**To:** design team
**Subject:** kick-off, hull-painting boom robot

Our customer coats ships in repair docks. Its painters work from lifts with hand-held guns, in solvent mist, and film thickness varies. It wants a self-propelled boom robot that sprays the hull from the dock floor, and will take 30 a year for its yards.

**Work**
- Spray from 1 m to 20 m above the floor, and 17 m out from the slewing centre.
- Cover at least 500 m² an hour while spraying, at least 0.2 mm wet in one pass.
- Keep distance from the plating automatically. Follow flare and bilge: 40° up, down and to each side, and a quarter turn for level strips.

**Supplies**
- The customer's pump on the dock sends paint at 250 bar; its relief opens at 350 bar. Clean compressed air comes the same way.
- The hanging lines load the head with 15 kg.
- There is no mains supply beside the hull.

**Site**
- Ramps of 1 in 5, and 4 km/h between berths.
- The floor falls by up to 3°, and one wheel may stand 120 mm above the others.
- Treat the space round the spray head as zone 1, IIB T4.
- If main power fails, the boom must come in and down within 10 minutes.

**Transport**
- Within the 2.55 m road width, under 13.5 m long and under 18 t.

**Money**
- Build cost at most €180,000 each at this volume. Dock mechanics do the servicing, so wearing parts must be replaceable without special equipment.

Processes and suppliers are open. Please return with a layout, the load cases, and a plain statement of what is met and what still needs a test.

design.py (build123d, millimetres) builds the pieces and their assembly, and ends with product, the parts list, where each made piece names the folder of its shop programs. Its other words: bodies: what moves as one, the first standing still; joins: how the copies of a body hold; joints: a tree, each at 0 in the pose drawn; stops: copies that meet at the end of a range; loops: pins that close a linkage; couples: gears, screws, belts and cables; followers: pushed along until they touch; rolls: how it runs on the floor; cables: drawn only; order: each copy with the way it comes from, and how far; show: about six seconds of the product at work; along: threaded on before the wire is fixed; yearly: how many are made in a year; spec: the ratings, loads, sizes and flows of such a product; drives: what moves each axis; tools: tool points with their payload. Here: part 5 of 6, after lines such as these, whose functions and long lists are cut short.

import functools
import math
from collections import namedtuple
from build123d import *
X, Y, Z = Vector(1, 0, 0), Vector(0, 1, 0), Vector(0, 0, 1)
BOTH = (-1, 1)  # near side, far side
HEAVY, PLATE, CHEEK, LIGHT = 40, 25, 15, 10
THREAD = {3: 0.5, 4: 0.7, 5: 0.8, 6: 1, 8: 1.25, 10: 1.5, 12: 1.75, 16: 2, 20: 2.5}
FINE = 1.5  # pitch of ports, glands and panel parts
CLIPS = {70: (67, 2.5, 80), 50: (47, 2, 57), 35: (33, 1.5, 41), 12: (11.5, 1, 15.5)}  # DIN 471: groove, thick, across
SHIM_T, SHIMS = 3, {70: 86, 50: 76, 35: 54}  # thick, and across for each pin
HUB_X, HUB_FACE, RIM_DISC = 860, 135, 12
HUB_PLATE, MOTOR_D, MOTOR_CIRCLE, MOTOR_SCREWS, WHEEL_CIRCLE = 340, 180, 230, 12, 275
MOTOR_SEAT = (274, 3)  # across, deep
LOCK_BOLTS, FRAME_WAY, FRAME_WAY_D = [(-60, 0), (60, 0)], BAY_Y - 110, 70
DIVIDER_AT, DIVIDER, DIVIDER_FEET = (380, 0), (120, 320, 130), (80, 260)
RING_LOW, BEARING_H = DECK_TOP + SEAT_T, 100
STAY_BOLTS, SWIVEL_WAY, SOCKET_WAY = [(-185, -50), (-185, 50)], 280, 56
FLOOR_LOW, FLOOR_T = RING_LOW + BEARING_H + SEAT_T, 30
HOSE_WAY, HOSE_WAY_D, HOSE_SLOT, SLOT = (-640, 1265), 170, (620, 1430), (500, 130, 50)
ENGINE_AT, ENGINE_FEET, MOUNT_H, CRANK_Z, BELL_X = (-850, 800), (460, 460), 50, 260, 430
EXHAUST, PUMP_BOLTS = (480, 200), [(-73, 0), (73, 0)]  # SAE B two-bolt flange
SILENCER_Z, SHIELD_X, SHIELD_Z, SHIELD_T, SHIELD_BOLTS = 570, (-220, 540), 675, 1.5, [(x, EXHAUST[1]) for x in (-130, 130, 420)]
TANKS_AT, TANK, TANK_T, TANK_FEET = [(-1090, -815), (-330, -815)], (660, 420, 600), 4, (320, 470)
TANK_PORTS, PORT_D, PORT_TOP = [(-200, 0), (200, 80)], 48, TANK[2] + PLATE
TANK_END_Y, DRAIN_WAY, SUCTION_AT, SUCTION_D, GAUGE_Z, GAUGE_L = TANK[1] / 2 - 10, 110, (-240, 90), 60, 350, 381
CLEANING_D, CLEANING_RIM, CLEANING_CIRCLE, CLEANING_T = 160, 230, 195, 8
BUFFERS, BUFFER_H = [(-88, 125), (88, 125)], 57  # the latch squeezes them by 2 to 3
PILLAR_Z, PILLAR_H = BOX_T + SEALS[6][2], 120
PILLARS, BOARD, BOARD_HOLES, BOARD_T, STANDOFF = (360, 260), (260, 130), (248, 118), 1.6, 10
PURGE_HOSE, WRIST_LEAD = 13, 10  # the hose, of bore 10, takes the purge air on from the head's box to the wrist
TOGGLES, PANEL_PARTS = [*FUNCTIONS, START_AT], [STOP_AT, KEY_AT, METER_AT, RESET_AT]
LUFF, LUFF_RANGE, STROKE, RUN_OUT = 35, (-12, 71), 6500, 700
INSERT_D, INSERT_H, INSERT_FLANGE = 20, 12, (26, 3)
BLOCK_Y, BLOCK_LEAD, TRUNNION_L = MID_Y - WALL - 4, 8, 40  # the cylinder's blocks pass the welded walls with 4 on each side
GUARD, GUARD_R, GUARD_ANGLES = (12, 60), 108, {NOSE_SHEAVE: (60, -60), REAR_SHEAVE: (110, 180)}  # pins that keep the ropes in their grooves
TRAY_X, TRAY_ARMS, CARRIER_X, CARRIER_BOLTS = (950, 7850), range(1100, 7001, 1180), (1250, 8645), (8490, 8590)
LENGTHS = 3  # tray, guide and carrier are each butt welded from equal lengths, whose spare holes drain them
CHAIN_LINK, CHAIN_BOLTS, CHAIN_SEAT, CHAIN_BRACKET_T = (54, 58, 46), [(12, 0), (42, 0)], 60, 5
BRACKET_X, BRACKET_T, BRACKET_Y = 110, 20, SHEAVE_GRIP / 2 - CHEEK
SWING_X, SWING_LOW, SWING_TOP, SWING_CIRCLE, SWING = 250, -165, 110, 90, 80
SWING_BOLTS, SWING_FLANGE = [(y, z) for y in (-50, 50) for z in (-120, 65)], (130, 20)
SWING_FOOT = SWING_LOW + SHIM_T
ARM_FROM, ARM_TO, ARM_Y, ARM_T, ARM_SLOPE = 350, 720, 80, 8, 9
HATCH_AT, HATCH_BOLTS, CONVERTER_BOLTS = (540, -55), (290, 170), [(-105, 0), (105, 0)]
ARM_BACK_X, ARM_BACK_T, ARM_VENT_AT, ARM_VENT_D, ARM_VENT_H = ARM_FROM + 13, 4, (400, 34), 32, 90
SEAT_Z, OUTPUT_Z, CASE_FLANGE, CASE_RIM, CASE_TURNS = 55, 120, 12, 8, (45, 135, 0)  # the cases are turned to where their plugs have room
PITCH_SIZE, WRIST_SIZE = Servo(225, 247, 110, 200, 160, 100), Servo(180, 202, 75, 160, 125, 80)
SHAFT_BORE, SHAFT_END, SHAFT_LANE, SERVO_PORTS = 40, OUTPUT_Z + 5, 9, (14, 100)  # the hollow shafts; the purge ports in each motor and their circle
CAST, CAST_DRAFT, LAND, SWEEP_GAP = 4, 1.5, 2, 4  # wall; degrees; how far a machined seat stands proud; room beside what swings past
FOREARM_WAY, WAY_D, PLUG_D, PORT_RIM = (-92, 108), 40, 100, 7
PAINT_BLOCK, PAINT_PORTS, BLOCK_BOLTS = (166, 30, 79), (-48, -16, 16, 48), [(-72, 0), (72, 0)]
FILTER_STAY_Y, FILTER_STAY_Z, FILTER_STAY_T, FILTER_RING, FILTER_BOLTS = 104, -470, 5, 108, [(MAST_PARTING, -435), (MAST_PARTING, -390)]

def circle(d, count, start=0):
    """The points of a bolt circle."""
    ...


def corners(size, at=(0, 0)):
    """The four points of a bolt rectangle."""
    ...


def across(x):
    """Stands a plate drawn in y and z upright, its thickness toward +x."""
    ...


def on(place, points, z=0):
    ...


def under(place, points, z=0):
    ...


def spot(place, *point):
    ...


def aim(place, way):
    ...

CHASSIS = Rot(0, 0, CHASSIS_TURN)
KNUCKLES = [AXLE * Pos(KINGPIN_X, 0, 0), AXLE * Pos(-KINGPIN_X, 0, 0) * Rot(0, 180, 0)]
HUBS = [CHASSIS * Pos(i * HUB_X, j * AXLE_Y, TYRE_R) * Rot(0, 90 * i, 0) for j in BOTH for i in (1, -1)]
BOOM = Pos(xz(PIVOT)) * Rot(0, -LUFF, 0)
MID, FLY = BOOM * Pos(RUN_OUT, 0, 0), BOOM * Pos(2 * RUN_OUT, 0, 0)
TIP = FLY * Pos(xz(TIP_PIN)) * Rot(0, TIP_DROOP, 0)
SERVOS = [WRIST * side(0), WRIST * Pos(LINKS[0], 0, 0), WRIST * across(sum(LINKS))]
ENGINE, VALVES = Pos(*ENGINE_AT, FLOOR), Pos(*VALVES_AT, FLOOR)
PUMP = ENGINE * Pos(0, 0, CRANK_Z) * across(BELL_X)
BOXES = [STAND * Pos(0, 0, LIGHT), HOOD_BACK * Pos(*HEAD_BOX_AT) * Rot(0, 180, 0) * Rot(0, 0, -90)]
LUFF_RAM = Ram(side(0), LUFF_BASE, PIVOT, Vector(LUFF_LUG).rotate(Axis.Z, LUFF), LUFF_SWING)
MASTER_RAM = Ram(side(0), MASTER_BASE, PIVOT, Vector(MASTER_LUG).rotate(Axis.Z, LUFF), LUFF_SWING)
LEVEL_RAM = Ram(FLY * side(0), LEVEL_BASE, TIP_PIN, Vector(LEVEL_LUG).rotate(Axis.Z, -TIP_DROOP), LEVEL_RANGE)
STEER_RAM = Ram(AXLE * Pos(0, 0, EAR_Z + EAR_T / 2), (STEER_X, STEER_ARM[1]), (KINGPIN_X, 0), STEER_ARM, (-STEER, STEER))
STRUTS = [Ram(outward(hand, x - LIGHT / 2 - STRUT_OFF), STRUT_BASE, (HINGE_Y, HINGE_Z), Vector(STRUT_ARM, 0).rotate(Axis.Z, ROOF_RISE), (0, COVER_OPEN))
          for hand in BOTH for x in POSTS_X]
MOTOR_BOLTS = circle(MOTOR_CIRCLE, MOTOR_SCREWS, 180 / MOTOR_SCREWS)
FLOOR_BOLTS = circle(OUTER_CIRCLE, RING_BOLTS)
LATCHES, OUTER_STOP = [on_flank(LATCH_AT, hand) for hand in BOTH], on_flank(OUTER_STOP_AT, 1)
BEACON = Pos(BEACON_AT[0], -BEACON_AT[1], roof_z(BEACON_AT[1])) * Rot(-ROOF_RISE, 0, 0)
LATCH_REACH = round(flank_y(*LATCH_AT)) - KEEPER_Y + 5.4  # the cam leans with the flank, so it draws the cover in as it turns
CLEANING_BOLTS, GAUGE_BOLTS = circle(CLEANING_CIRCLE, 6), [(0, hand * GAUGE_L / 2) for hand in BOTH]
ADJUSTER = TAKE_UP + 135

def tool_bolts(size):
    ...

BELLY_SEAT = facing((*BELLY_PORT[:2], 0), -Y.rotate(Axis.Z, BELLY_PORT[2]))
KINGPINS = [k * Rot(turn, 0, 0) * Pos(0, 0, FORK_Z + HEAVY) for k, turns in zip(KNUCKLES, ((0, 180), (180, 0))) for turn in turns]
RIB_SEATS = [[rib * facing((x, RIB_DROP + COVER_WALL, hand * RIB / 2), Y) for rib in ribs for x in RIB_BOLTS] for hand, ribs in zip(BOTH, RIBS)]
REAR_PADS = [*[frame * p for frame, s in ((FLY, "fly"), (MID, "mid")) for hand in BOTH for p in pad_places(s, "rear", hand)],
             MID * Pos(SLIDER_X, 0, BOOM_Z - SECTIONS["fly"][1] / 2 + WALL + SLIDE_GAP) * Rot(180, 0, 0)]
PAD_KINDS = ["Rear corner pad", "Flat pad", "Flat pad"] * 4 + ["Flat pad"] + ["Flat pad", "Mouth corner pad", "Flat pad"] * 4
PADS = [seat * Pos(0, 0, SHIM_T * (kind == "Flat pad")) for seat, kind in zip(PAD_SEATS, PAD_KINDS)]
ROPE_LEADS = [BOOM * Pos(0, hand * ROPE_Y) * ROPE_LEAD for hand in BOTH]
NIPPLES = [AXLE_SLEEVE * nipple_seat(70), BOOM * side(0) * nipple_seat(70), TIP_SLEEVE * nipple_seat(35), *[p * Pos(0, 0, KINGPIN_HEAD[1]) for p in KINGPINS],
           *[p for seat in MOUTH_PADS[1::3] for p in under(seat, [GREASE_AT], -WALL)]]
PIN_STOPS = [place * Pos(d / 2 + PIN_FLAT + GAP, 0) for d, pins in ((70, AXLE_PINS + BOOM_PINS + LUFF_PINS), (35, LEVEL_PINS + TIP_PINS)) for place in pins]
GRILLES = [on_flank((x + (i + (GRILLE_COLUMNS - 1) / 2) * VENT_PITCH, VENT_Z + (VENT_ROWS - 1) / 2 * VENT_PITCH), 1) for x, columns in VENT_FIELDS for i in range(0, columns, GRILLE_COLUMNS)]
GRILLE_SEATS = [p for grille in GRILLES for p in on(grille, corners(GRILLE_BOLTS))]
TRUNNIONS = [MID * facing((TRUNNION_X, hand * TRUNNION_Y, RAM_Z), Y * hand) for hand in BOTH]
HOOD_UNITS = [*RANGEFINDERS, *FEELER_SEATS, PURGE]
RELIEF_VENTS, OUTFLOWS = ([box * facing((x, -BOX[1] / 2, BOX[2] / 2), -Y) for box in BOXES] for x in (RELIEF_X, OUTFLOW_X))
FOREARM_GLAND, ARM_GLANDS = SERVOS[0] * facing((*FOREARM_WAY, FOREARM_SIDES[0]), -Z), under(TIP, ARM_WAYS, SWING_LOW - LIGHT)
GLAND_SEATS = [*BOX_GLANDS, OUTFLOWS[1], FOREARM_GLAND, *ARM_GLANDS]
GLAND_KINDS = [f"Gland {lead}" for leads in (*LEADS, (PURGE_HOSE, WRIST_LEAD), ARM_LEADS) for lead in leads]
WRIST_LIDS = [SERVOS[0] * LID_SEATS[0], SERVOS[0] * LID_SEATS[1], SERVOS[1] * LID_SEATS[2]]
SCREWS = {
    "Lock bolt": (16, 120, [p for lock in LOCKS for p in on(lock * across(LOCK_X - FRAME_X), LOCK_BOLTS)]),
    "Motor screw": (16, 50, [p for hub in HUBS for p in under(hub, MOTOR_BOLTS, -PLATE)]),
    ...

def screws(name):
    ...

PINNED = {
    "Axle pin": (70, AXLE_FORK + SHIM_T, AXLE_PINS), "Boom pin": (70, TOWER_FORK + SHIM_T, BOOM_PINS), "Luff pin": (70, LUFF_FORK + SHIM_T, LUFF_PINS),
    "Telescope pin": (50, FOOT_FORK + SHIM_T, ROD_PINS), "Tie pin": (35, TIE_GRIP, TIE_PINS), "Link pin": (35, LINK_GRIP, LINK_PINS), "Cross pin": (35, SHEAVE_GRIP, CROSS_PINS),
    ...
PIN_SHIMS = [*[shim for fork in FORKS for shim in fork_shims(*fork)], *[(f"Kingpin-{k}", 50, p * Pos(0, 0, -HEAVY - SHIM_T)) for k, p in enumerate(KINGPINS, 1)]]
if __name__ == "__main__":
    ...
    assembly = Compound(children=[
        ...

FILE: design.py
        *screws("Lid screw"),  # Lid screw
        *screws("Pad bolt"),  # Pad bolt
        *screws("Anchor bolt"),  # Anchor bolt
        *screws("Trunnion bolt"),  # Trunnion bolt
        *screws("Shoe bolt"),  # Shoe bolt
        *screws("Guide bolt"),  # Guide bolt
        *screws("Chain bolt"),  # Chain bolt
        *screws("Carrier bolt"),  # Carrier bolt
        *screws("Swing bolt"),  # Swing bolt
        *screws("Arm screw"),  # Arm screw
        *screws("Forearm bolt"),  # Forearm bolt
        *screws("Case screw"),  # Case screw
        *screws("Link screw"),  # Link screw
        *screws("Mast screw"),  # Mast screw
        *screws("Hood bolt"),  # Hood bolt
        *screws("Bar screw"),  # Bar screw
        *screws("Filter bolt"),  # Filter bolt
        *screws("Gun screw"),  # Gun screw
        *screws("Finder screw"),  # Finder screw
    ])


# Pieces
STEEL, ALLOY, SHEET, BAR = "structural steel S355", "alloy steel 42CrMo4", "aluminium 5052-H32", "aluminium 6061-T6"
LIME, DARK, BLACK, ZINC = "#c4dc32 paint", "#3a3d40 paint", "#17181a paint", "zinc steel"
MADE = [
    (STEEL, DARK, ["Deck", "Frame side", "End plate", "Bulkhead", "Belly", "Fixed axle web", "Fixed axle cap", "Lashing lug", "Hub plate", "Axle flange", "Axle web", "Axle sleeve",
                   "Steering lug", "Knuckle ear", "Tie rod", "Swivel stay", "Floor", "Tower plate", "Tail plate", "Tower tie", "Luff boss", "Master lug", "Hinge post", "Latch keeper",
                   "Box stand", "Tank floor", "Tank shell", "Tank end", "Near rib", "Far rib", "Tray arm", "Mid boom near", "Mid boom far", "Carrier rest",
                   "Fly boom near", "Fly boom far", "Nose plate", "Arm floor", "Arm roof", "Arm near wall", "Arm far wall", "Arm back",
                   "Luff lug", "Strut post", "Tank boss", "Tie cheek", "Pin stop", "Deck seat", "Floor seat", "Baffle", "Level doubler", "Guide flange",
                   "Tail doubler", "Tail rib", "Hose tube", "Gauge end", "Suction end", "Suction boss", "Cleaning ring", "Mid sole"]),
    ("structural steel S460", LIME, ["Base boom near", "Base boom far"]),  # the wall at the mouth sees 305 MPa
    (STEEL, LIME, ["Foot cheek", "Foot sleeve", "Foot plate", "Luff cheek", "Cheek boss", "Collar cheek", "Collar rib", "Collar strap",
                   "Bracket side", "Bracket face", "Tip sleeve", "Arm flange", "Rope block", "Master saddle", "Collar sole"]),
    (STEEL, ZINC, ["Rope anchor", "Carrier spacer", "Sheave"]),
    ("mild steel S235", DARK, ["Chain tray", "Chain guide", "Hose carrier", "Chain bracket"]),
    ("galvanised steel DX51D", ZINC, ["Pad shim", "Heat shield", "Vent grille"]),
    (ALLOY, "chrome", ["Kingpin", *[name for name, (d, _, _) in PINNED.items() if d > 12]]),
    (ALLOY, ZINC, ["Trunnion"]),
    ("stainless steel 303", "stainless steel", [name for name, (d, _, _) in PINNED.items() if d == 12]),
    ("stainless steel 316", "stainless steel", ["Paint manifold"]),
    ("phosphor bronze", "bronze", ["Pivot bush", "Kingpin bush", "Tip bush"]),
    ("cast iron", LIME, ["Counterweight"]),
    ("ABS", LIME, ["Near cover", "Far cover"]),
    ("acetal (POM)", "white plastic", ["Flat pad", "Rear corner pad", "Mouth corner pad", "Carrier shoe", "Carrier skid", "Guide liner"]),
    (SHEET, LIME, ["Hood", "Hood end"]),
    (SHEET, DARK, ["Control box", "Box end", "Control panel", "Box lid", "Filter stay", "Wrist lid", "Arm hatch"]),
    (BAR, DARK, ["Gun bar"]),
    ("aluminium A356", DARK, ["Forearm", "Pitch arm", "Link arm", "Mast"]),
    ("foam", "black rubber", ["Box gasket"]),  # closed-cell EPDM
    ("FR4", "green plastic", ["Control board", "Head board"]),
    ("stainless steel 304", "stainless steel", [*[f"Shim {d}" for d in SHIMS], "Swing shim"]),
]


def threads(d, places, depth, pitch=None, male=False):
    """Threads that start at these places and run against their z."""
    return [{"male": male, "d": d, "pitch": pitch or THREAD[d], "from": p.position, "to": spot(p, 0, 0, -depth)} for p in places]


def stub(d, length, pitch=None):
    return threads(d, [Location()], length, pitch, male=True)


def bought(name, finish, grams, threaded=(), material="steel"):
    return {"bought": name, "finish": finish, "material": material, "grams": grams, "threads": list(threaded)}


HERE = Location()
WHEEL_DRIVE = "hydraulic wheel drive: self-shifting 45/20 cm3 piston motor, 50:1 planetary gearbox, spring brake, speed pickup, 7500 N m"
WHEEL = "foam-filled wheel 355/55 D625 on rim 11.75 x 24.5"
SLEW_RING = "four-point ball slewing bearing 1140 x 100, inner teeth m8 z105, lip seals"
SLEW_GEAR = "slew drive: 50 cm3 orbital motor, spring brake, 40:1 planetary gearbox, pinion m8 z17, 3600 N m"
SWIVEL = "rotary manifold, 7 ways 250 bar, with slip rings"
LOCK = "axle lock cylinder 80/70 x 86 with pilot check valve"
STEERING, LUFFING = "hydraulic cylinder 63/36 x 225, 240 bar, with holding valves and position sensor", "hydraulic cylinder 160/120 x 1340, 240 bar, with counterbalance valve"
MASTER, LEVELLING = "hydraulic cylinder 50/28 x 525, 240 bar", "hydraulic cylinder 80/45 x 240, 240 bar, with counterbalance valve"
TELESCOPING = "hydraulic cylinder 110/85 x 6500, 240 bar, fed through the rod, with holding valve and a relief of 100 bar on the way out"
ROTATOR = "helical rotary actuator 180 deg, 1500 N m at 210 bar, with holding valves and potted angle sensor Ex mb IIB T4 Gb"
SERVO, PITCH_SERVO = (f"hollow-shaft servo actuator 48 V {watts} W with CAN driver, brake, absolute encoder, 120:1 strain wave gear size {size} and crossed roller bearing, {torque} N m, "
                      "sealed at the output, with purge ports in the motor"
                      for watts, size, torque in ((400, 40, 380), (600, 50, 680)))
ENCODER = "absolute slewing encoder 24 V 1 W, CAN, with backlash-free split pinion m8 z17"
STRUT, LATCH = "locking gas strut 22/10 x 195, 530 N", "quarter-turn latch M22 with wing handle"
BOUGHT = {
    "Wheel motor": bought(WHEEL_DRIVE, DARK, 48000, threads(16, under(HERE, MOTOR_BOLTS, -MOTOR_SEAT[1]), 30 + MOTOR_SEAT[1])),
    "Wheel hub": bought(WHEEL_DRIVE, DARK, 52000, threads(16, on(HERE, circle(WHEEL_CIRCLE, 9), HUB_FACE), 25)),
    "Rim": bought(WHEEL, DARK, 62000),
    "Tyre": bought(WHEEL, "#4a4846 rubber", 160000, material="rubber"),
    "Slew inner ring": bought(SLEW_RING, "steel", 152000),
    "Slew outer ring": bought(SLEW_RING, DARK, 160000, threads(20, on(HERE, FLOOR_BOLTS, BEARING_H), 45)),
    "Slew motor": bought(SLEW_GEAR, BLACK, 48000),
    "Slew pinion": bought(SLEW_GEAR, "steel", 13000),
    "Slew encoder": bought(ENCODER, BLACK, 1400, material="aluminium"),
    "Encoder pinion": bought(ENCODER, "black plastic", 500, material="PA6"),
    "Flow divider": bought("gear flow divider, four equal ways, 120 L/min 250 bar, with bypass orifices for cornering", "grey paint", 26000, threads(12, under(HERE, corners(DIVIDER_FEET)), 24), "cast iron"),
    "Wrapped bush": bought("self-lubricating wrapped bush ISO 3547 35 x 39 x 30, bronze with PTFE", "bronze", 55, material="phosphor bronze"),
    "Swivel body": bought(SWIVEL, "steel", 30000),
    "Swivel spindle": bought(SWIVEL, "steel", 28000),
    "Lock barrel": bought(LOCK, DARK, 17000),
    "Lock plunger": bought(LOCK, "chrome", 5000),
    "Steering barrel": bought(STEERING, DARK, 9000),
    "Steering rod": bought(STEERING, "chrome", 3800),
    "Luff barrel": bought(LUFFING, DARK, 165000),
    "Luff rod": bought(LUFFING, "blackened steel", 130000),
    "Master barrel": bought(MASTER, DARK, 7500),
    "Master rod": bought(MASTER, "chrome", 3800),
    "Level barrel": bought(LEVELLING, DARK, 14000),
    "Level rod": bought(LEVELLING, "blackened steel", 10500),
    "Telescope barrel": bought(TELESCOPING, BLACK, 260000, threads(16, [MID.inverse() * p * Pos(0, 0, -TRUNNION_L) for p in TRUNNIONS], 34)),
    "Telescope rod": bought(TELESCOPING, "chrome", 230000),
    "Rope end": bought("swaged stud terminal M12 for 10 mm wire rope", ZINC, 140, stub(12, 18)),
    "Rope adjuster": bought(f"swaged stud terminal M12 x {ADJUSTER} for 10 mm wire rope", ZINC, 280, stub(12, ADJUSTER)),
    "Pad insert": bought("knurled flanged insert M10 x 12", ZINC, 27, threads(10, [Pos(0, 0, INSERT_H)], INSERT_H)),
    "Chain end": bought("end link of a steel energy chain 58 x 46, R100, 7 m long", ZINC, 290, threads(6, on(HERE, CHAIN_BOLTS, 8), 8)),
    "Grease nipple": bought("grease nipple DIN 71412 A M8", ZINC, 6, stub(8, 8)),
    **{f"{name} grommet": bought(f"EPDM grommet for a hole of {hole} in a wall of {wall}", "black rubber", grams, material="rubber")
       for name, hole, wall, grams in (("Frame", FRAME_WAY_D, PLATE, 33), ("Mast", WAY_D, CAST, 7),
                                       ("Tower", HOSE_WAY_D, PLATE, 68), ("Filter", FILTER_RING, FILTER_STAY_T, 21))},
    "Slot trim": bought("EPDM edge trim for a wall of 25, 1180 long", "black rubber", 185, material="rubber"),
    "Floor plug": bought(f"EPDM blind grommet for a hole of {SOCKET_WAY} in a wall of {FLOOR_T}", "black rubber", 38, material="rubber"),
    "Cover buffer": bought(f"parabolic rubber buffer 40 x {BUFFER_H} with steel stud M8", "black rubber", 75, stub(8, 10), "rubber"),
    "Swing housing": bought(ROTATOR, DARK, 21000, threads(16, under(across(BRACKET_X + BRACKET_T - SWING_X), SWING_BOLTS), 30)),
    "Swing shaft": bought(ROTATOR, DARK, 9000, threads(10, on(HERE, circle(SWING_CIRCLE, 6), SWING_TOP) + under(HERE, circle(SWING_CIRCLE, 6), SWING_FOOT), 18)),
    "Pitch servo case": bought(PITCH_SERVO, BLACK, 19000),
    "Pitch servo output": bought(PITCH_SERVO, BLACK, 7000, threads(10, on(HERE, tool_bolts(PITCH_SIZE), OUTPUT_Z), 20)),
    "Servo case": bought(SERVO, BLACK, 10500),
    "Servo output": bought(SERVO, BLACK, 4000, threads(10, on(HERE, tool_bolts(WRIST_SIZE), OUTPUT_Z), 20)),
    "Strut barrel": bought(STRUT, BLACK, 400),
    "Strut rod": bought(STRUT, "chrome", 330),
    "Latch housing": bought(LATCH, BLACK, 110, stub(22, 30, FINE)),
    "Latch handle": bought(LATCH, BLACK, 350, threads(6, under(HERE, [(0, 0)], -LATCH_REACH - 4), 12)),
    "Latch cam": bought("latch cam 45 mm for an 8 mm square", ZINC, 45),
    "Beacon": bought("LED beacon with sounder 24 V 6 W, stud M20", "#6b6a48 plastic", 300, stub(20, 20, FINE), "PC"),
    "Engine": bought("diesel power unit 36 kW with radiator, oil cooler, guarded fan, silencer, lagged tailpipe, starter, start, run and glow relays and alternator 24 V 80 A", "grey paint", 290000,
                     threads(12, on(ENGINE.inverse() * PUMP, PUMP_BOLTS), 28) + threads(6, on(HERE, SHIELD_BOLTS, SHIELD_Z - SHIELD_T), 14), "cast iron"),
    "Engine mount": bought("bonded rubber mount 75 x 50, steel plates with stud and nut M12", "black rubber", 450, stub(12, 25) + threads(12, [Pos(0, 0, MOUNT_H)], 17), "rubber"),
    "Pump": bought("load-sensing piston pump 45 cm3 240 bar with gear pump and outlet check valves, SAE B", BLACK, 34000, material="cast iron"),
    "Battery": bought("starter battery 24 V 100 Ah in its case", "black plastic", 52000, material="PP"),
    "Isolator": bought("lockable master switch 24 V 250 A, with fuses of 150 A, 80 A and 15 A", "red plastic", 550, material="PA6"),
    "Contactor": bought("sealed contactor 24 V 100 A, coil 4 W with its diode", "black plastic", 400, material="PA6"),
    "Filler cap": bought("filler breather M48 with its seal", "black plastic", 200, stub(PORT_D, 22, FINE), "PA6"),
    # The oil comes back through its tank's filter; the fuel is drawn and comes back through its own
    "Tank filter": bought("tank-top filter M48 with dip tube and seal", "aluminium", 2600, stub(PORT_D, 22, FINE), "aluminium"),
    "Suction valve": bought("suction ball valve DN 50 with strainer, M60, with its seal", "aluminium", 1500, stub(SUCTION_D, 22, FINE), "aluminium"),
    "Drain plug": bought("magnetic screw plug DIN 908 M48 x 1.5 with its seal", ZINC, 280, stub(PORT_D, 16, FINE)),
    "Cleaning cover": bought(f"reservoir cleaning cover {CLEANING_RIM} with its NBR seal", "aluminium", 1150, material="aluminium"),
    "Sight gauge": bought(f"sight level gauge for oil and diesel, {GAUGE_L} between its M12 banjo bolts, with FKM seals", "aluminium", 600,
                          threads(12, on(HERE, GAUGE_BOLTS), 19, male=True), "aluminium"),
    # Without the engine it draws the boom in and lowers it in 7 minutes, on 12 Ah
    "Standby pump": bought("electric gear pump 24 V 2400 W, 5 L/min at 200 bar, with relief valve, two outlet check valves and solenoid switch", BLACK, 12000),
    "Valve bank": bought("proportional valve bank, 8 sections, 240 bar, with manual overrides, relief valves and a second inlet for steering, brakes and axle locks, coils 24 V 0.8 A", "grey paint", 42000, material="cast iron"),
    "Radio receiver": bought("radio remote receiver 24 V 3 W, CAN, two-channel stop and reset contact, 150 m", "black plastic", 600, material="PC"),
    "Inclinometer": bought("two-axis inclinometer 24 V 1 W, CAN", "grey paint", 220, material="aluminium"),
    "Arm inclinometer": bought("flameproof two-axis inclinometer Ex db IIB T4 Gb, 24 V 1 W, CAN", "grey paint", 600, material="aluminium"),
    "Wire encoder": bought("draw-wire encoder 15 m, 24 V 2 W, CAN", BLACK, 1700, material="aluminium"),
    "Rangefinder": bought("flameproof laser rangefinder Ex db op is IIB T4 Gb, 0.1 to 5 m, 24 V 2 W, 0 to 10 V, with air purge nozzle and changeable window", BLACK, 780, material="aluminium"),
    "Feeler": bought("flameproof limit switch Ex db eb IIB T4 Gb, EN 50041, with spring rod, one opening contact, 24 V 3 A", BLACK, 300, material="aluminium"),
    "Purge regulator": bought("air regulator set to 1 bar, one outlet with a 2 mm restrictor for 60 L/min, three with 1.2 mm restrictors for 23 L/min each", BLACK, 450, material="aluminium"),
    # Shut in use; it guards the box against a kinked purge hose or a failed regulator
    "Relief vent": bought("enclosure relief vent M20, bore 12, opens at 15 mbar, with spark arrester and seal", "black plastic", 10, stub(20, 14, FINE), "PA6"),
    "Purge vent": bought("purge vent M32, opens at 3 mbar, with spark arrester, seal and intrinsically safe pressure and flow sensor Ex ia", "aluminium", 450, stub(ARM_VENT_D, 14, FINE), "aluminium"),
    "Purge monitor": bought("purge controller IEC 60079-2 pxb, 24 V 3 W, with purge timer, intrinsically safe sensor input and six isolating contacts 24 V 6 A", "grey paint", 1400, material="aluminium"),
    "Shaft plug": bought(f"expanding FKM duct plug for a bore of {SHAFT_BORE}, with ways of {WRIST_LEAD} and {PURGE_HOSE}", "black rubber", 70, material="rubber"),
    "Blind plug": bought("blanking plug M20 x 1.5 with its seal", "black plastic", 8, stub(20, 14, FINE), "PA6"),
    "Converter": bought("DC converter 24 V to 48 V 1500 W, potted, cooled through its base", "aluminium", 2200, material="aluminium"),
    # 1.07 L/min a gun at 250 bar: on a strip of 916 at 0.26 m/s, with a fifth lost as mist, a wet film of 0.24
    "Spray gun": bought("automatic airless spray gun 350 bar, tip 0.38 mm, fan 457 mm", "stainless steel", 900, material="stainless steel 316"),
    "Paint filter": bought("high-pressure paint filter 350 bar with swivel", "#2c3a55 paint", 4200, stub(12, 12, FINE), "stainless steel 316"),
    "Filter seal": bought("bonded seal M12, 400 bar, stainless steel with a PTFE lip", "stainless steel", 1.5, material="stainless steel 316"),
    "Hose nipple": bought("hose nipple M12 x 1.5, 24 deg cone, with PTFE seal", "stainless steel", 35, stub(12, 12, FINE), "stainless steel 316"),
    "Gallery plug": bought("hexagon screw plug M14 x 1.5 with PTFE seal", "stainless steel", 37, stub(14, 14, FINE), "stainless steel 316"),
    "Air valves": bought("valve island, four 3/2 valves with potted coils 24 V 3 W and terminal box, Ex eb mb IIB T4 Gb, with filter regulator", BLACK, 2850, threads(8, on(HERE, BLOCK_BOLTS), 17), "aluminium"),
    **{name: bought(f"EPDM blind grommet for a hole of {hole} in a wall of {CAST}", "black rubber", grams, material="rubber") for name, hole, grams in (("Mast cap", WAY_D, 12), ("Wrist plug", PLUG_D, 45))},
    "Stop button": bought("emergency stop button 22 mm, two opening contacts, 24 V 10 A, with its panel seal", "red plastic", 60, stub(22, 16, FINE), "PA6"),
    "Key switch": bought("key switch 22 mm, off-ground-remote, 24 V 10 A, with its panel seal", "chrome", 70, stub(22, 16, FINE)),
    "Reset button": bought("flush push button 22 mm, one closing contact, 24 V 3 A, with its panel seal", "blue plastic", 40, stub(22, 16, FINE), "PA6"),
    "Hour meter": bought("hour meter 24 V 0.2 W for a 22 mm hole, with its panel seal", "black plastic", 60, stub(22, 16, FINE), "ABS"),
    "Pillar": bought("hexagon pillar M6 x 120, male and female", ZINC, 80, stub(6, 12) + threads(6, [Pos(0, 0, PILLAR_H)], 14)),
    **{f"Gland {lead}": bought(f"cable gland M20 for {grips} mm, with its seal", "black plastic", 14, stub(20, 14, FINE), "PA6") for lead, grips in ((6, "4 to 8"), (10, "7 to 12"), (11, "9 to 13"), (13, "10 to 14"))},
    "Gland nut": bought("lock nut M20 x 1.5", "brass", 13, threads(20, [Pos(0, 0, 6)], 6, FINE), "brass"),
    "Panel nut": bought("lock nut M22 x 1.5", "brass", 15, threads(22, [Pos(0, 0, 6)], 6, FINE), "brass"),
    "Toggle": bought("sealed toggle switch (on)-off-(on) 24 V 5 A", "black plastic", 30, threads(12, [Pos(0, 0, 12)], 12, 0.75, male=True), "PA6"),
    "Toggle nut": bought("panel nut M12 x 0.75", "brass", 4, threads(12, [Pos(0, 0, 4)], 4, 0.75), "brass"),
    "Standoff": bought(f"blind self-clinching standoff M3 x {STANDOFF}", ZINC, 1, threads(3, [Pos(0, 0, STANDOFF)], 6)),
    "Screw seal": bought("bonded seal M6, steel with an NBR lip", ZINC, 0.4),
    "Toggle seal": bought("bonded seal M12, steel with an NBR lip", ZINC, 1.5),
    "Lock nut": {"bought": "ISO7040 M8"},
    "Rope nut": {"bought": "ISO4032 M12"},
    "Gauge nut": {"bought": "ISO4032 M12"},
    "Nut": {"bought": "ISO4032 M6"},
    "Wide washer": bought("wide washer ISO 7093 M8", ZINC, 6),
    "Thrust washer": bought("shim ring DIN 988 35 x 45 x 1", "steel", 5),
    "Trunnion washer": bought("shim ring DIN 988 50 x 62 x 1", "steel", 8),
    "Rope guard": {"bought": f"ISO2338 {GUARD[0]}x{GUARD[1]}"},
    **{f"Circlip {d}": {"bought": f"circlip DIN 471 {d} x {thick}", "finish": "blackened steel", "material": "spring steel", "flexible": True} for d, (_, thick, _) in CLIPS.items()},
    **{name: {"bought": f"{'ISO4017' if name.endswith('bolt') else 'ISO4762'} M{d}x{length}"} for name, (d, length, _) in SCREWS.items()},
}

# Order of assembly. Each step also says which body its copies belong to and what they are welded, pressed or glued to.
BODIES, JOINS = {"chassis": []}, []


def copies(name, first, last=None):
    return [f"{name}-{k}" for k in range(first, (last or first) + 1)]


def step(names, way=None, travel=100):
    """way: where the copies come from, or a list of straight moves from their place outward."""
    if isinstance(way, list):
        return {"put": names, "path": way}
    return {"put": names, "from": way, "travel": travel} if way is not None else {"put": names}


def put(body, names, way=None, travel=100, **joined):
    names = [names] if isinstance(names, str) else names
    BODIES.setdefault(body, []).extend(names)
    for how, others in joined.items():
        JOINS.extend([name, other, how] for name in names for other in ([others] if isinstance(others, str) else others))
    return step(names, way, travel)


def unit(parts, way=None, travel=100):
    """The fixed and the moving part of a bought unit, each with its body."""
    return step([put(body, name)["put"][0] for name, body in parts.items()], way, travel)


def aside(name, way, travel, *steps):
    return [{"group": name, "steps": list(steps)}, step([f"@{name}"], way, travel)]


def fasten(body, name, first=1, last=None, travel=None):
    """Screws that go in the same way."""
    _, length, places = SCREWS[name]
    return put(body, copies(name, first, last or len(places)), aim(places[first - 1], Z), travel or length + 5)


def shims_on(pin_copy):
    kinds = [f"Shim {d}" for _, d, _ in PIN_SHIMS]
    return [nth(kinds, k) for k, (name, _, _) in enumerate(PIN_SHIMS, 1) if name == pin_copy]


def pinned(body, name, k=1, *detour, shims_from=None, behind=()):
    """A pin, its shims and its circlip. behind: the way out from its far end, where that is shut in."""
    d, grip, places = PINNED[name]
    clips = [(pin_name, i + 1) for pin_name, (size, _, pins) in PINNED.items() if size == d for i in range(len(pins))]
    way, rings = aim(places[k - 1], Z), shims_on(f"{name}-{k}")
    return [*[put(body, ring, shims_from, 700) for ring in rings[1:]], put(body, f"{name}-{k}", [way * (grip + 12), *detour] if detour else way, grip + 12),
            *[put(body, ring, [way * -15, *behind]) for ring in rings[:1]], put(body, f"Circlip {d}-{clips.index((name, k)) + 1}", -way, 12)]


def greased(body, k):
    return put(body, f"Grease nipple-{k}", aim(NIPPLES[k - 1], Z), 20)


def stopped(body, k, plate):
    """The bar that keeps a pin from turning."""
    return put(body, f"Pin stop-{k}", aim(PIN_STOPS[k - 1], Z), 30, weld=plate)


def nth(kinds, k):
    """The copy at that place in a mixed list."""
    return f"{kinds[k - 1]}-{kinds[:k].count(kinds[k - 1])}"


def gland_on(seat):
    return nth(GLAND_KINDS, GLAND_SEATS.index(seat) + 1)


RIGHT, AHEAD = aim(CHASSIS, X), aim(CHASSIS, Y)
OUT, UP = aim(BOOM, X), aim(BOOM, Z)
FORWARD, ABOVE = aim(TIP, X), aim(TIP, Z)
WHEELS = ["right front wheel", "left front wheel", "right rear wheel", "left rear wheel"]
WHEEL_CARRIERS = ["right knuckle", "left knuckle", "chassis", "chassis"]
COVERS = ["near", "far"]
SHEAVES = [f"{name} {end} sheave" for end in ("nose", "rear") for name in COVERS]
STRUT_NAMES = [f"{name} {end} strut" for name in COVERS for end in ("rear", "front")]
SERVO_PARTS = [("Pitch servo case-1", "Pitch servo output-1"), ("Servo case-1", "Servo output-1"), ("Servo case-2", "Servo output-2")]

def knuckle_steps(k):
    body, up, plate = WHEEL_CARRIERS[k], aim(KNUCKLES[k], Z), f"Hub plate-{k + 1}"
    ears = [(2 * k + 1, up), (2 * k + 2, -up)]
    return [*aside(body, aim(HUBS[k], Z), 300, put(body, plate),
                   *[put(body, f"Knuckle ear-{n}", way, weld=plate) for n, way in ears],
                   *[put(body, f"Kingpin bush-{n}", way, 40, press=f"Knuckle ear-{n}") for n, way in ears],
                   *[put(body, f"Wrapped bush-{n + 1}", way, 40, press=f"Knuckle ear-{n}") for n, way in ears[:2 - k]], *wheel_drive_steps(k)),
            *[s for n, _ in ears for s in (put("axle", shims_on(f"Kingpin-{n}"), -AHEAD, 250), put("axle", f"Kingpin-{n}", aim(KINGPINS[n - 1], Z)),
                                           fasten("axle", "Kingpin screw", 4 * n - 3, 4 * n), greased("axle", n + 3))]]


def wheel_drive_steps(k):
    return [unit({f"Wheel motor-{k + 1}": WHEEL_CARRIERS[k], f"Wheel hub-{k + 1}": WHEELS[k]}, aim(HUBS[k], Z), 200),
            fasten(WHEEL_CARRIERS[k], "Motor screw", MOTOR_SCREWS * k + 1, MOTOR_SCREWS * (k + 1), 230)]


def wheel_steps(k):
    return [put(WHEELS[k], [f"Rim-{k + 1}", f"Tyre-{k + 1}"], aim(HUBS[k], Z), 300), fasten(WHEELS[k], "Wheel bolt", 9 * k + 1, 9 * k + 9)]


def chassis_steps():
    c, frame_sides, webs, axle_webs = "chassis", copies("Frame side", 1, 2), copies("Fixed axle web", 1, 2), copies("Axle web", 1, 2)
    return [
        put(c, "Deck-1"), put(c, frame_sides, -Z, weld="Deck-1"), put(c, copies("Bulkhead", 1, 3), -Z, 600, weld=["Deck-1", *frame_sides]),
        put(c, "End plate-1", -AHEAD, weld=["Deck-1", *frame_sides]), put(c, webs[0], -Z, 650, weld=["Deck-1", *frame_sides]), put(c, webs[1], -Z, weld="Deck-1"),
        put(c, "Hub plate-3", RIGHT, weld=webs), put(c, "Hub plate-4", -RIGHT, weld=webs), put(c, copies("Fixed axle cap", 1, 2), Z, 400, weld=webs),
        put(c, "Belly-1", -Z, weld=frame_sides), put(c, copies("Lashing lug", 1, 2), -AHEAD, weld="End plate-1"),
        put(c, "Deck seat-1", Z, weld="Deck-1"), stopped(c, 1, "End plate-1"),
        put(c, "Frame grommet-1", RIGHT, 40), put(c, "Frame grommet-2", -RIGHT, 40),
        put(c, "Flow divider-1", [Z * 10, RIGHT * -DIVIDER_AT[0], Z * -250]), fasten(c, "Divider bolt"),
        *aside("steering axle", -Z, 500,
               put("axle", "Axle flange-1"), put("axle", axle_webs, Z, weld="Axle flange-1"), put("axle", "Axle sleeve-1", AHEAD, 300, weld=axle_webs),
               put("axle", "Steering lug-1", AHEAD, weld=axle_webs[1]), put("axle", "Axle flange-2", Z, weld=axle_webs),
               put("axle", "Wrapped bush-1", Z, 40, press="Steering lug-1"),
               put("axle", "Pivot bush-1", -AHEAD, press="Axle sleeve-1"), put("axle", "Pivot bush-2", AHEAD, press="Axle sleeve-1"), greased("axle", 1),
               *knuckle_steps(0), *knuckle_steps(1), *[put(WHEEL_CARRIERS[k], f"Thrust washer-{k + 1}", AHEAD) for k in range(2)],
               *aside("tie rod", AHEAD, 200, put("tie rod", "Tie rod-1"),
                      put("tie rod", copies("Tie cheek", 1, 2), Z, weld="Tie rod-1"), put("tie rod", copies("Tie cheek", 3, 4), -Z, weld="Tie rod-1")),
               *pinned("right knuckle", "Tie pin", 1), *pinned("left knuckle", "Tie pin", 2),
               unit({"Steering barrel-1": "steering barrel", "Steering rod-1": "steering rod"}, AHEAD, 200), *pinned("axle", "Link pin", 1), *pinned("right knuckle", "Link pin", 2)),
        *pinned(c, "Axle pin", shims_from=-Z, behind=[Z * 280, AHEAD * 895, Z * -600]),
        unit({"Lock barrel-1": c, "Lock plunger-1": "right plunger"}, [RIGHT * 30, Z * 400]), fasten(c, "Lock bolt", 1, 2),
        unit({"Lock barrel-2": c, "Lock plunger-2": "left plunger"}, [RIGHT * -30, Z * 400]), fasten(c, "Lock bolt", 3, 4),
        *wheel_drive_steps(2), *wheel_drive_steps(3), *[s for k in range(4) for s in wheel_steps(k)],
        unit({"Slew inner ring-1": c, "Slew outer ring-1": "turntable"}, Z), fasten(c, "Inner ring bolt"),
        unit({"Swivel body-1": c, "Swivel spindle-1": "turntable"}, Z, 400), fasten(c, "Swivel bolt")]


def tank_steps(k):
    """The bosses are welded on and tapped while the plates are still apart."""
    t, name, floor, shell = "turntable", ("fuel tank", "oil tank")[k - 1], f"Tank floor-{k}", f"Tank shell-{k}"
    if k == 1:
        inner_end = [put(t, "Tank end-1", Y, weld=[floor, shell])]
    else:
        inner_end = [*aside("suction end", Y, 100, put(t, "Suction end-1", weld=[floor, shell]), put(t, "Suction boss-1", Y, weld="Suction end-1")), put(t, "Suction valve-1", Y, 300)]
    return aside(name, Z, 900, put(t, floor), put(t, f"Tank boss-{k + 4}", -Z, weld=floor),
                 *aside(f"{name} shell", Z, 100, put(t, shell, weld=floor), put(t, [*copies("Tank boss", 2 * k - 1, 2 * k), f"Cleaning ring-{k}"], Z, weld=shell)),
                 put(t, f"Gauge end-{k}", -Y, weld=[floor, shell]), *inner_end, put(t, f"Drain plug-{k}", -Z), put(t, f"Sight gauge-{k}", -Y),
                 put(t, copies("Gauge nut", 2 * k - 1, 2 * k), [Y * TANK_END_Y, Z * TANK[2]]), put(t, f"Cleaning cover-{k}", Z), fasten(t, "Cleaning bolt", 6 * k - 5, 6 * k),
                 put(t, f"Filler cap-{k}", Z), put(t, f"Tank filter-{k}", Z, 600))


def box_steps(body, k, board):
    """A box with its board and glands, held on its seat by four pillars."""
    box, front, low, right = f"Control box-{k + 1}", aim(BOXES[k], Z), aim(BOXES[k], -Y), aim(BOXES[k], X)
    outflow = ("Blind plug-1", gland_on(OUTFLOWS[1]))[k]
    return [*aside(f"{body} box", front, 150, put(body, box), put(body, f"Box end-{2 * k + 1}", -right, weld=box), put(body, f"Box end-{2 * k + 2}", right, weld=box),
                   put(body, copies("Standoff", 6 * k + 1, 6 * k + 6), -front, 15, press=box), put(body, board, front, 130),
                   fasten(body, "Board screw", 6 * k + 1, 6 * k + 6), put(body, [nth(GLAND_KINDS, 6 * k + n) for n in range(1, 7)], low, 20),
                   put(body, [f"Relief vent-{k + 1}", outflow], low, 20), put(body, [*copies("Gland nut", 6 * k + 1, 6 * k + 6), f"Gland nut-{k + 13}", f"Gland nut-{k + 16}"], -low, 20)),
            put(body, copies("Screw seal", 4 * k + 1, 4 * k + 4), front, 140), put(body, copies("Pillar", 4 * k + 1, 4 * k + 4), front, 140)]


def turntable_steps():
    t, towers = "turntable", copies("Tower plate", 1, 2)
    return [
        *aside("turntable frame", Z, 400,
               put(t, "Floor-1"), put(t, "Floor seat-1", -Z, weld="Floor-1"),
               put(t, copies("Master lug", 1, 2), Z, weld="Floor-1"), put(t, towers, Z, weld="Floor-1"), put(t, "Tail plate-1", -X, weld=["Floor-1", *towers]),
               put(t, copies("Tower tie", 1, 2), Z, 900, weld=["Floor-1", *towers]), put(t, "Luff boss-1", Y, weld=towers[0]), put(t, "Luff boss-2", -Y, weld=towers[1]),
               put(t, copies("Hinge post", 1, 3), -Y, weld=["Floor-1", towers[0]]), put(t, copies("Hinge post", 4, 6), Y, weld=["Floor-1", towers[1]]),
               stopped(t, 2, towers[0]), stopped(t, 3, towers[0]), put(t, "Baffle-1", Y, weld=["Floor-1", towers[1]]),
               *[put(t, f"Luff lug-{k}", Z, 900, weld=["Floor-1", f"Luff boss-{k}"]) for k in (1, 2)], put(t, ["Box stand-1", *copies("Strut post", 1, 4)], Z, weld="Floor-1")),
        *[put(t, [f"Tower grommet-{k}", f"Slot trim-{k}"], Y * hand, 40) for k, hand in enumerate(BOTH, 1)],
        fasten(t, "Outer ring bolt"), put(t, "Floor plug-1", Z, 50), put(t, "Swivel stay-1", Z, 200), fasten(t, "Stay bolt"),
        unit({"Slew motor-1": t, "Slew pinion-1": "slew pinion"}, [Z * 165, Y * 400]), fasten(t, "Slew screw", travel=420),
        unit({"Slew encoder-1": t, "Encoder pinion-1": "encoder pinion"}, Z, 200), fasten(t, "Sensor screw", 17, 20),
        put(t, "Radio receiver-1", Y), fasten(t, "Sensor screw", 1, 2), put(t, "Inclinometer-1", Z), fasten(t, "Sensor screw", 3, 4),
        put(t, "Purge monitor-1", Y), fasten(t, "Sensor screw", 21, 22),
        put(t, copies("Engine mount", 1, 4), Z), *aside("power unit", Z, 900, put(t, "Engine-1"), put(t, "Pump-1", X), fasten(t, "Pump screw"),
                                                       put(t, "Heat shield-1", Z, 300), fasten(t, "Shield bolt")),
        *[put(t, [f"Engine bolt-{k}", f"Engine bolt-{k + 2}"], [Z * 35, Y * 120 * hand, Z * 900]) for k, hand in enumerate(BOTH, 1)],
        put(t, ["Isolator-1", "Contactor-1"], Z), fasten(t, "Sensor screw", 13, 16),
        put(t, "Standby pump-1", Z), fasten(t, "Standby bolt"), put(t, "Battery-1", Z), fasten(t, "Battery bolt"), put(t, copies("Latch keeper", 1, 2), Z), fasten(t, "Keeper bolt"),
        put(t, copies("Cover buffer", 1, 2), -Y, 20), put(t, copies("Cover buffer", 3, 4), Y, 20),
        *box_steps(t, 0, "Control board-1"),
        *aside("control panel", -Y, 100, put(t, "Control panel-1"), put(t, "Box gasket-1", Y, glue="Control panel-1"), put(t, ["Stop button-1", "Key switch-1", "Hour meter-1", "Reset button-1"], -Y),
               put(t, copies("Panel nut", 1, len(PANEL_PARTS)), Y), put(t, copies("Toggle", 1, len(TOGGLES)), Y, 30),
               put(t, copies("Toggle seal", 1, len(TOGGLES)), -Y, 40), put(t, copies("Toggle nut", 1, len(TOGGLES)), -Y, 40)),
        put(t, copies("Screw seal", 9, 12), -Y), fasten(t, "Lid screw", 1, 4), put(t, "Valve bank-1", Z), fasten(t, "Valve bolt"),
        unit({"Master barrel-1": "master barrel", "Master rod-1": "master rod"}, Z, 1400), *pinned(t, "Link pin", 3),
        unit({"Luff barrel-1": "luff barrel", "Luff rod-1": "luff rod"}, Z, 1000), *pinned(t, "Boom pin", 1, shims_from=Z),
        *tank_steps(1), *tank_steps(2), fasten(t, "Tank bolt"),
        put(t, "Counterweight-1", -X, 700), fasten(t, "Weight bolt", 1, 3), fasten(t, "Weight bolt", 4, 6)]


def pad_steps(body, first, last):
    """Each pad with its inserts, shim and bolts. Those of a mouth slide in from the front."""
    steps = []
    for k in range(first, last + 1):
        pad, face = nth(PAD_KINDS, k), aim(PADS[k - 1], Z)
        way = (face, 30) if k <= len(REAR_PADS) else (OUT, 250)
        if pad.startswith("Flat"):
            steps.append(put(body, pad.replace("Flat pad", "Pad shim"), *way))
        steps += [*aside(f"pad {k}", *way, put(body, pad), put(body, copies("Pad insert", 2 * k - 1, 2 * k), face, 40, press=pad)), fasten(body, "Pad bolt", 2 * k - 1, 2 * k)]
    return steps


def sheave_steps(k, way, travel):
    body = SHEAVES[k - 1]
    return aside(body, way, travel, put(body, f"Sheave-{k}"), put(body, f"Wrapped bush-{k + 4}", Y, 40, press=f"Sheave-{k}"))


def sheave_pin_steps(k):
    """A thrust washer parts each sheave from the pin's head or circlip."""
    m = "mid boom"
    pin_step, clip_step = pinned(m, "Cross pin", k)
    return [put(m, f"Thrust washer-{2 * k + 1}", -Y), pin_step, put(m, f"Thrust washer-{2 * k + 2}", Y), clip_step]


def adjuster_steps(k):
    return aside(f"rope adjuster {k}", OUT, 150, put("base boom", f"Rope adjuster-{k}"), put("base boom", f"Rope nut-{k}", -OUT, 150))


def cheek_steps(body, name, near, far):
    return [put(body, f"{name}-1", -Y, weld=near), put(body, f"{name}-2", Y, weld=far)]


def butted(body, name):
    """The lengths of a channel, each welded to the one before."""
    return [put(body, f"{name}-1"), *[put(body, f"{name}-{k + 1}", OUT, weld=f"{name}-{k}") for k in range(1, LENGTHS)]]


def boom_steps():
    b, m, f, lead = "base boom", "mid boom", "fly boom", aim(ROPE_LEADS[0], X)
    base, mid, fly = ([f"{name} boom near-1", f"{name} boom far-1"] for name in ("Base", "Mid", "Fly"))
    cylinder = aside("telescope cylinder", -OUT, 6300, unit({"Telescope barrel-1": m, "Telescope rod-1": b}),
                     *adjuster_steps(1), *adjuster_steps(2), put(b, copies("Rope nut", 3, 4), -OUT, 40), *pad_steps(m, 13, 13),
                     *sheave_steps(1, -Y, 100), *sheave_steps(2, Y, 100), *sheave_pin_steps(1),
                     *[put(m, copies("Rope guard", 4 * k + 1, 4 * k + 4), Y * hand, press="Telescope barrel-1") for k, hand in enumerate(BOTH)],
                     put(f, "Rope anchor-1", -UP), put(f, copies("Rope end", 1, 2), OUT, 30), put(f, copies("Rope end", 3, 4), -OUT, 30))
    inner = aside("inner section", OUT, 8300, put(f, fly[0]), put(f, "Level doubler-1", Y, weld=fly[0]),
                  *aside("far fly half", Y, 100, put(f, fly[1], weld=fly[0]), put(f, "Level doubler-2", -Y, weld=fly[1])),
                  *cheek_steps(f, "Nose plate", *fly), stopped(f, 5, fly[0]), stopped(f, 6, "Nose plate-1"), *pad_steps(f, 1, 6),
                  *cylinder, fasten(f, "Anchor bolt", 1, 2), fasten(f, "Anchor bolt", 3, 4))
    middle = aside("inner sections", OUT, 8100, put(m, mid[0]), put(m, mid[1], Y, weld=mid[0]), put(m, "Carrier rest-1", Y, weld=mid[1]), put(m, "Mid sole-1", -UP, weld=mid),
                   put(m, "Tail rib-2", -OUT, 250, weld=mid), put(m, "Tail rib-1", -OUT, weld=mid), *cheek_steps(m, "Tail doubler", *mid), *pad_steps(m, 7, 12),
                   *inner, *pad_steps(m, 14, 19), greased(m, 8), greased(m, 9),
                   *[s for k, hand in enumerate(BOTH, 1) for s in (put(m, f"Trunnion washer-{k}", Y * hand), put(m, f"Trunnion-{k}", Y * hand), fasten(m, "Trunnion bolt", k, k))],
                   *sheave_steps(3, -UP, 220), *sheave_steps(4, -UP, 220), *sheave_pin_steps(2))
    return [
        *aside("boom", UP, 900,
               put(b, base[0]), put(b, base[1], Y, weld=base[0]), *cheek_steps(b, "Foot cheek", *base), put(b, "Foot sleeve-1", -Y, 520, weld=copies("Foot cheek", 1, 2)),
               put(b, "Foot plate-1", -OUT, weld=base), *cheek_steps(b, "Luff cheek", *base), *cheek_steps(b, "Cheek boss", *copies("Luff cheek", 1, 2)),
               put(b, "Master saddle-1", -UP, weld=[*base, *copies("Foot cheek", 1, 2)]), put(b, copies("Master lug", 3, 4), -UP, weld="Master saddle-1"), *cheek_steps(b, "Collar cheek", *base),
               put(b, "Collar rib-1", -UP, 150, weld=[*base, *copies("Collar cheek", 1, 2)]), put(b, "Collar strap-1", UP, weld=[*base, *copies("Collar cheek", 1, 2)]),
               put(b, "Collar sole-1", -UP, weld=[*base, *copies("Collar cheek", 1, 2)]),
               put(b, copies("Tray arm", 1, len(TRAY_ARMS)), -UP, weld=base[1]),
               *[put(b, f"Chain tray-{k + 1}", Y, weld=copies("Tray arm", 2 * k + 1, 2 * k + 2) + [f"Chain tray-{k}"] * (k > 0)) for k in range(LENGTHS)],
               put(b, "Hose tube-1", Y, weld=copies("Tray arm", 1, len(TRAY_ARMS))),
               put(b, "Rope block-1", -UP, weld=base[0]), put(b, "Rope block-2", -UP, weld=base[1]), stopped(b, 4, "Cheek boss-1"),
               put(b, "Pivot bush-3", -Y, press="Foot sleeve-1"), put(b, "Pivot bush-4", Y, press="Foot sleeve-1"), greased(b, 2),
               put(b, copies("Rope nut", 5, 6), aim(ROPE_LEADS[0], -Z)), put(b, copies("Rope adjuster", 3, 4), -lead, 150), put(b, copies("Rope nut", 7, 8), lead, 70),
               put(b, "Chain end-1", UP), fasten(b, "Chain bolt", 1, 2),
               *middle, *pinned(b, "Telescope pin"),
               *pad_steps(b, 20, 25), greased(b, 10), greased(b, 11),
               *aside("chain guide", UP, 250, *butted(m, "Chain guide"), put(m, "Guide flange-1", -UP, 150, weld=f"Chain guide-{LENGTHS}"), put(m, "Carrier shoe-1", -UP), fasten(m, "Shoe bolt", 1, 2)),
               put(m, "Guide liner-1", OUT), put(m, copies("Wide washer", 1, 2), OUT), fasten(m, "Guide bolt"), put(m, copies("Lock nut", 1, 2), -OUT, 20), put(f, copies("Carrier spacer", 1, 2), Y),
               *aside("hose carrier", UP, 250, *butted(f, "Hose carrier"), put(f, "Chain bracket-1", -UP, weld="Hose carrier-1"),
                      put(f, "Carrier skid-1", -UP), fasten(f, "Shoe bolt", 3, 4), put(f, "Chain end-2", UP), fasten(f, "Chain bolt", 3, 4)),
               fasten(f, "Carrier bolt"),
               put(b, ["Inclinometer-2", "Wire encoder-1"], -OUT), fasten(b, "Sensor screw", 5, 6), fasten(b, "Sensor screw", 9, 10),
               unit({"Level barrel-1": "level barrel", "Level rod-1": "level rod"}, aim(LEVEL_RAM.barrel, Z), 1000), *pinned(f, "Level pin", shims_from=OUT)),
        *pinned("turntable", "Boom pin", 2, shims_from=Z), *pinned(b, "Luff pin", shims_from=-UP), *pinned(b, "Link pin", 4, OUT * 700, Y * -400)]


def servo_steps(k, fixed, moving):
    return [unit(dict(zip(SERVO_PARTS[k - 1], (fixed, moving))), aim(SERVOS[k - 1], Z), 150), fasten(fixed, "Case screw", 6 * k - 5, 6 * k)]


def lid_steps(k, body):
    return [put(body, f"Wrist lid-{k}", aim(WRIST_LIDS[k - 1], Z), 30), fasten(body, "Lid screw", 6 * k + 7, 6 * k + 12)]


def link_steps(k, body):
    return [put(body, ("Pitch arm-1", "Link arm-1")[k - 1], aim(SERVOS[k - 1], Z), 300), fasten(body, "Link screw", 6 * k - 5, 6 * k), *lid_steps(k + 1, body)]


def by_hatch(place):
    """The way from a bolt's seat inside the arm out through the hatch."""
    at = (TIP.inverse() * place).position
    return [FORWARD * (HATCH_AT[0] - at.X) / 2, ABOVE * (HATCH_AT[1] - at.Z), FORWARD * (HATCH_AT[0] - at.X) / 2, -Y * 3 * ARM_Y]


def arm_steps():
    """The forearm's foot and each servo's two flanges are set on a film of flange sealant."""
    k, a, h = "tip bracket", "arm", "head"
    walls = ["Arm near wall-1", "Arm far wall-1"]
    hood = aside("hood", FORWARD, 200,
                 put(h, "Hood-1"), *cheek_steps(h, "Hood end", "Hood-1", "Hood-1"),
                 *aside("paint manifold", -FORWARD, 100, put(h, "Paint manifold-1"), put(h, "Gallery plug-1", Y), put(h, copies("Hose nipple", 1, 4), FORWARD),
                        put(h, "Filter seal-1", -ABOVE), put(h, "Paint filter-1", -ABOVE)),
                 put(h, "Air valves-1", -FORWARD), fasten(h, "Hood bolt", 5, 8), *box_steps(h, 1, "Head board-1"), put(h, copies("Nut", 1, 4), FORWARD, 20),
                 *aside("box lid", -FORWARD, 50, put(h, "Box lid-1"), put(h, "Box gasket-2", FORWARD, glue="Box lid-1")), put(h, copies("Screw seal", 13, 16), -FORWARD), fasten(h, "Lid screw", 5, 8),
                 *[s for n, (name, place) in enumerate(zip([*copies("Rangefinder", 1, 3), *copies("Feeler", 1, 2), "Purge regulator-1"], HOOD_UNITS), 1) for s in
                   (put(h, name, aim(place, Z)), fasten(h, "Finder screw", 2 * n - 1, 2 * n), put(h, copies("Nut", 2 * n + 3, 2 * n + 4), aim(place, -Z), 20))])
    return [
        *aside("arm and head", FORWARD, 300,
               put(k, "Bracket face-1"), *cheek_steps(k, "Bracket side", "Bracket face-1", "Bracket face-1"), put(k, "Tip sleeve-1", -Y, 280, weld=copies("Bracket side", 1, 2)),
               put(k, "Tip bush-1", -Y, press="Tip sleeve-1"), put(k, "Tip bush-2", Y, press="Tip sleeve-1"), greased(k, 3),
               unit({"Swing housing-1": k, "Swing shaft-1": a}, FORWARD), fasten(k, "Swing bolt"),
               *aside("arm", FORWARD, 250, put(a, "Arm floor-1"), put(a, walls, ABOVE, weld="Arm floor-1"), put(a, "Arm roof-1", ABOVE, weld=walls),
                      put(a, "Arm flange-1", FORWARD, weld=["Arm floor-1", *walls, "Arm roof-1"]), put(a, "Arm back-1", -FORWARD, 250, weld=["Arm floor-1", *walls, "Arm roof-1"])),
               fasten(a, "Arm screw", 1, 6), put(a, "Swing shim-1", -Y, 200), fasten(a, "Arm screw", 7, 12), put(a, "Forearm-1", FORWARD),
               put(a, gland_on(FOREARM_GLAND), Y, 20), put(a, "Gland nut-18", [-Y * 30, -aim(SERVOS[0], Vector(FOREARM_WAY)), Y * 100]),
               *[put(a, f"Forearm bolt-{n}", by_hatch(place)) for n, place in enumerate(SCREWS["Forearm bolt"][2], 1)],
               put(a, [gland_on(seat) for seat in ARM_GLANDS], -ABOVE, 20), put(a, "Purge vent-1", [ABOVE * 70, FORWARD * 70, -Y * 3 * ARM_Y]), put(a, "Converter-1", -Y, 200), fasten(a, "Sensor screw", 11, 12),
               put(a, "Arm hatch-1", -Y), fasten(a, "Lid screw", 9, 12), put(a, "Arm inclinometer-1", ABOVE), fasten(a, "Sensor screw", 7, 8),
               *servo_steps(1, a, "pitch link"), *lid_steps(1, a), *link_steps(1, "pitch link"),
               *servo_steps(2, "pitch link", "yaw link"), put("pitch link", "Wrist plug-1", aim(SERVOS[0] * BELLY_SEAT, Z), 30), *link_steps(2, "yaw link"), *servo_steps(3, "yaw link", h),
               put(h, "Mast-1", FORWARD), fasten(h, "Mast screw"), put(h, "Shaft plug-1", FORWARD, 160, press=SERVO_PARTS[2][1]), put(h, "Mast grommet-1", -Y, 30), put(h, "Mast grommet-2", Y, 30),
               *hood, fasten(h, "Hood bolt", 1, 4), put(h, "Gun bar-1", FORWARD, 300), fasten(h, "Bar screw"),
               *aside("filter stay", -ABOVE, 160, put(h, "Filter stay-1"), put(h, "Filter grommet-1", -ABOVE, 30)), fasten(h, "Filter bolt"),
               put(h, "Mast cap-1", -ABOVE, 30), put(h, "Mast cap-2", ABOVE, 30),
               put(h, copies("Spray gun", 1, 4), FORWARD, 300), fasten(h, "Gun screw", travel=300)),
        *pinned("fly boom", "Tip pin", shims_from=UP), *pinned(k, "Cross pin", 3)]


def grille_steps(body):
    out, count = aim(GRILLES[0], Z), len(GRILLE_SEATS)
    return [put(body, copies("Vent grille", 1, len(GRILLES)), -out, 50), put(body, copies("Wide washer", 15, 14 + count), out, 20), fasten(body, "Grille bolt"),
            put(body, copies("Lock nut", 15, 14 + count), -out, 30)]


def cover_steps(k):
    name, way, roof = COVERS[k], aim(LATCHES[k], Z), aim(RIB_SEATS[k][0], Z)
    body, shell = f"{name} cover", f"{name.title()} cover-1"
    fitting, nut, seat = (("Beacon-1", "Gland nut-15", BEACON), ("Stop button-2", "Panel nut-7", OUTER_STOP))[k]
    return [*aside(body, Z, 1000, put(body, shell), put(body, copies(f"{name.title()} rib", 1, 2), -Z), put(body, copies("Wide washer", 6 * k + 3, 6 * k + 8), roof, 20),
                   fasten(body, "Rib bolt", 6 * k + 1, 6 * k + 6), put(body, copies("Lock nut", 6 * k + 3, 6 * k + 8), -roof, 30), put(body, fitting, aim(seat, Z)), put(body, nut, aim(seat, -Z), 50),
                   unit({f"Latch housing-{k + 1}": body, f"Latch handle-{k + 1}": f"{name} latch"}, way, 150), put(body, f"Panel nut-{k + 5}", -way, 150),
                   put(f"{name} latch", f"Latch cam-{k + 1}", -way, 20), fasten(f"{name} latch", "Cam screw", k + 1, k + 1), *(grille_steps(body) if name == "far" else [])),
            *pinned("turntable", "Hinge pin", k + 1), *pinned("turntable", "Fork pin", k + 1), *[s for n in (2 * k + 1, 2 * k + 2) for s in pinned(body, "Upper strut pin", n)]]


def strut_steps(k):
    return [unit({f"Strut barrel-{k + 1}": f"{STRUT_NAMES[k]} barrel", f"Strut rod-{k + 1}": f"{STRUT_NAMES[k]} rod"}, -X, 50), *pinned("turntable", "Lower strut pin", k + 1)]


ORDER = [*chassis_steps(), *turntable_steps(), *boom_steps(), *arm_steps(), *[s for k in range(4) for s in strut_steps(k)], *cover_steps(0), *cover_steps(1)]


# Joints
def joint(name, kind, base, moves, place, axis, limits=None, **more):
    return {"name": name, "type": kind, "on": base, "moves": moves, "at": place.position, "axis": axis, **({"range": list(limits)} if limits else {}), **more}


RAMS = [("steering", STEER_RAM, "axle", "right knuckle"), ("luff", LUFF_RAM, "turntable", "base boom"), ("master", MASTER_RAM, "turntable", "base boom"),
        ("level", LEVEL_RAM, "fly boom", "tip bracket"), *[(name, STRUTS[k], "turntable", f"{COVERS[k // 2]} cover") for k, name in enumerate(STRUT_NAMES)]]
RUN = (-RUN_OUT, STROKE - RUN_OUT)
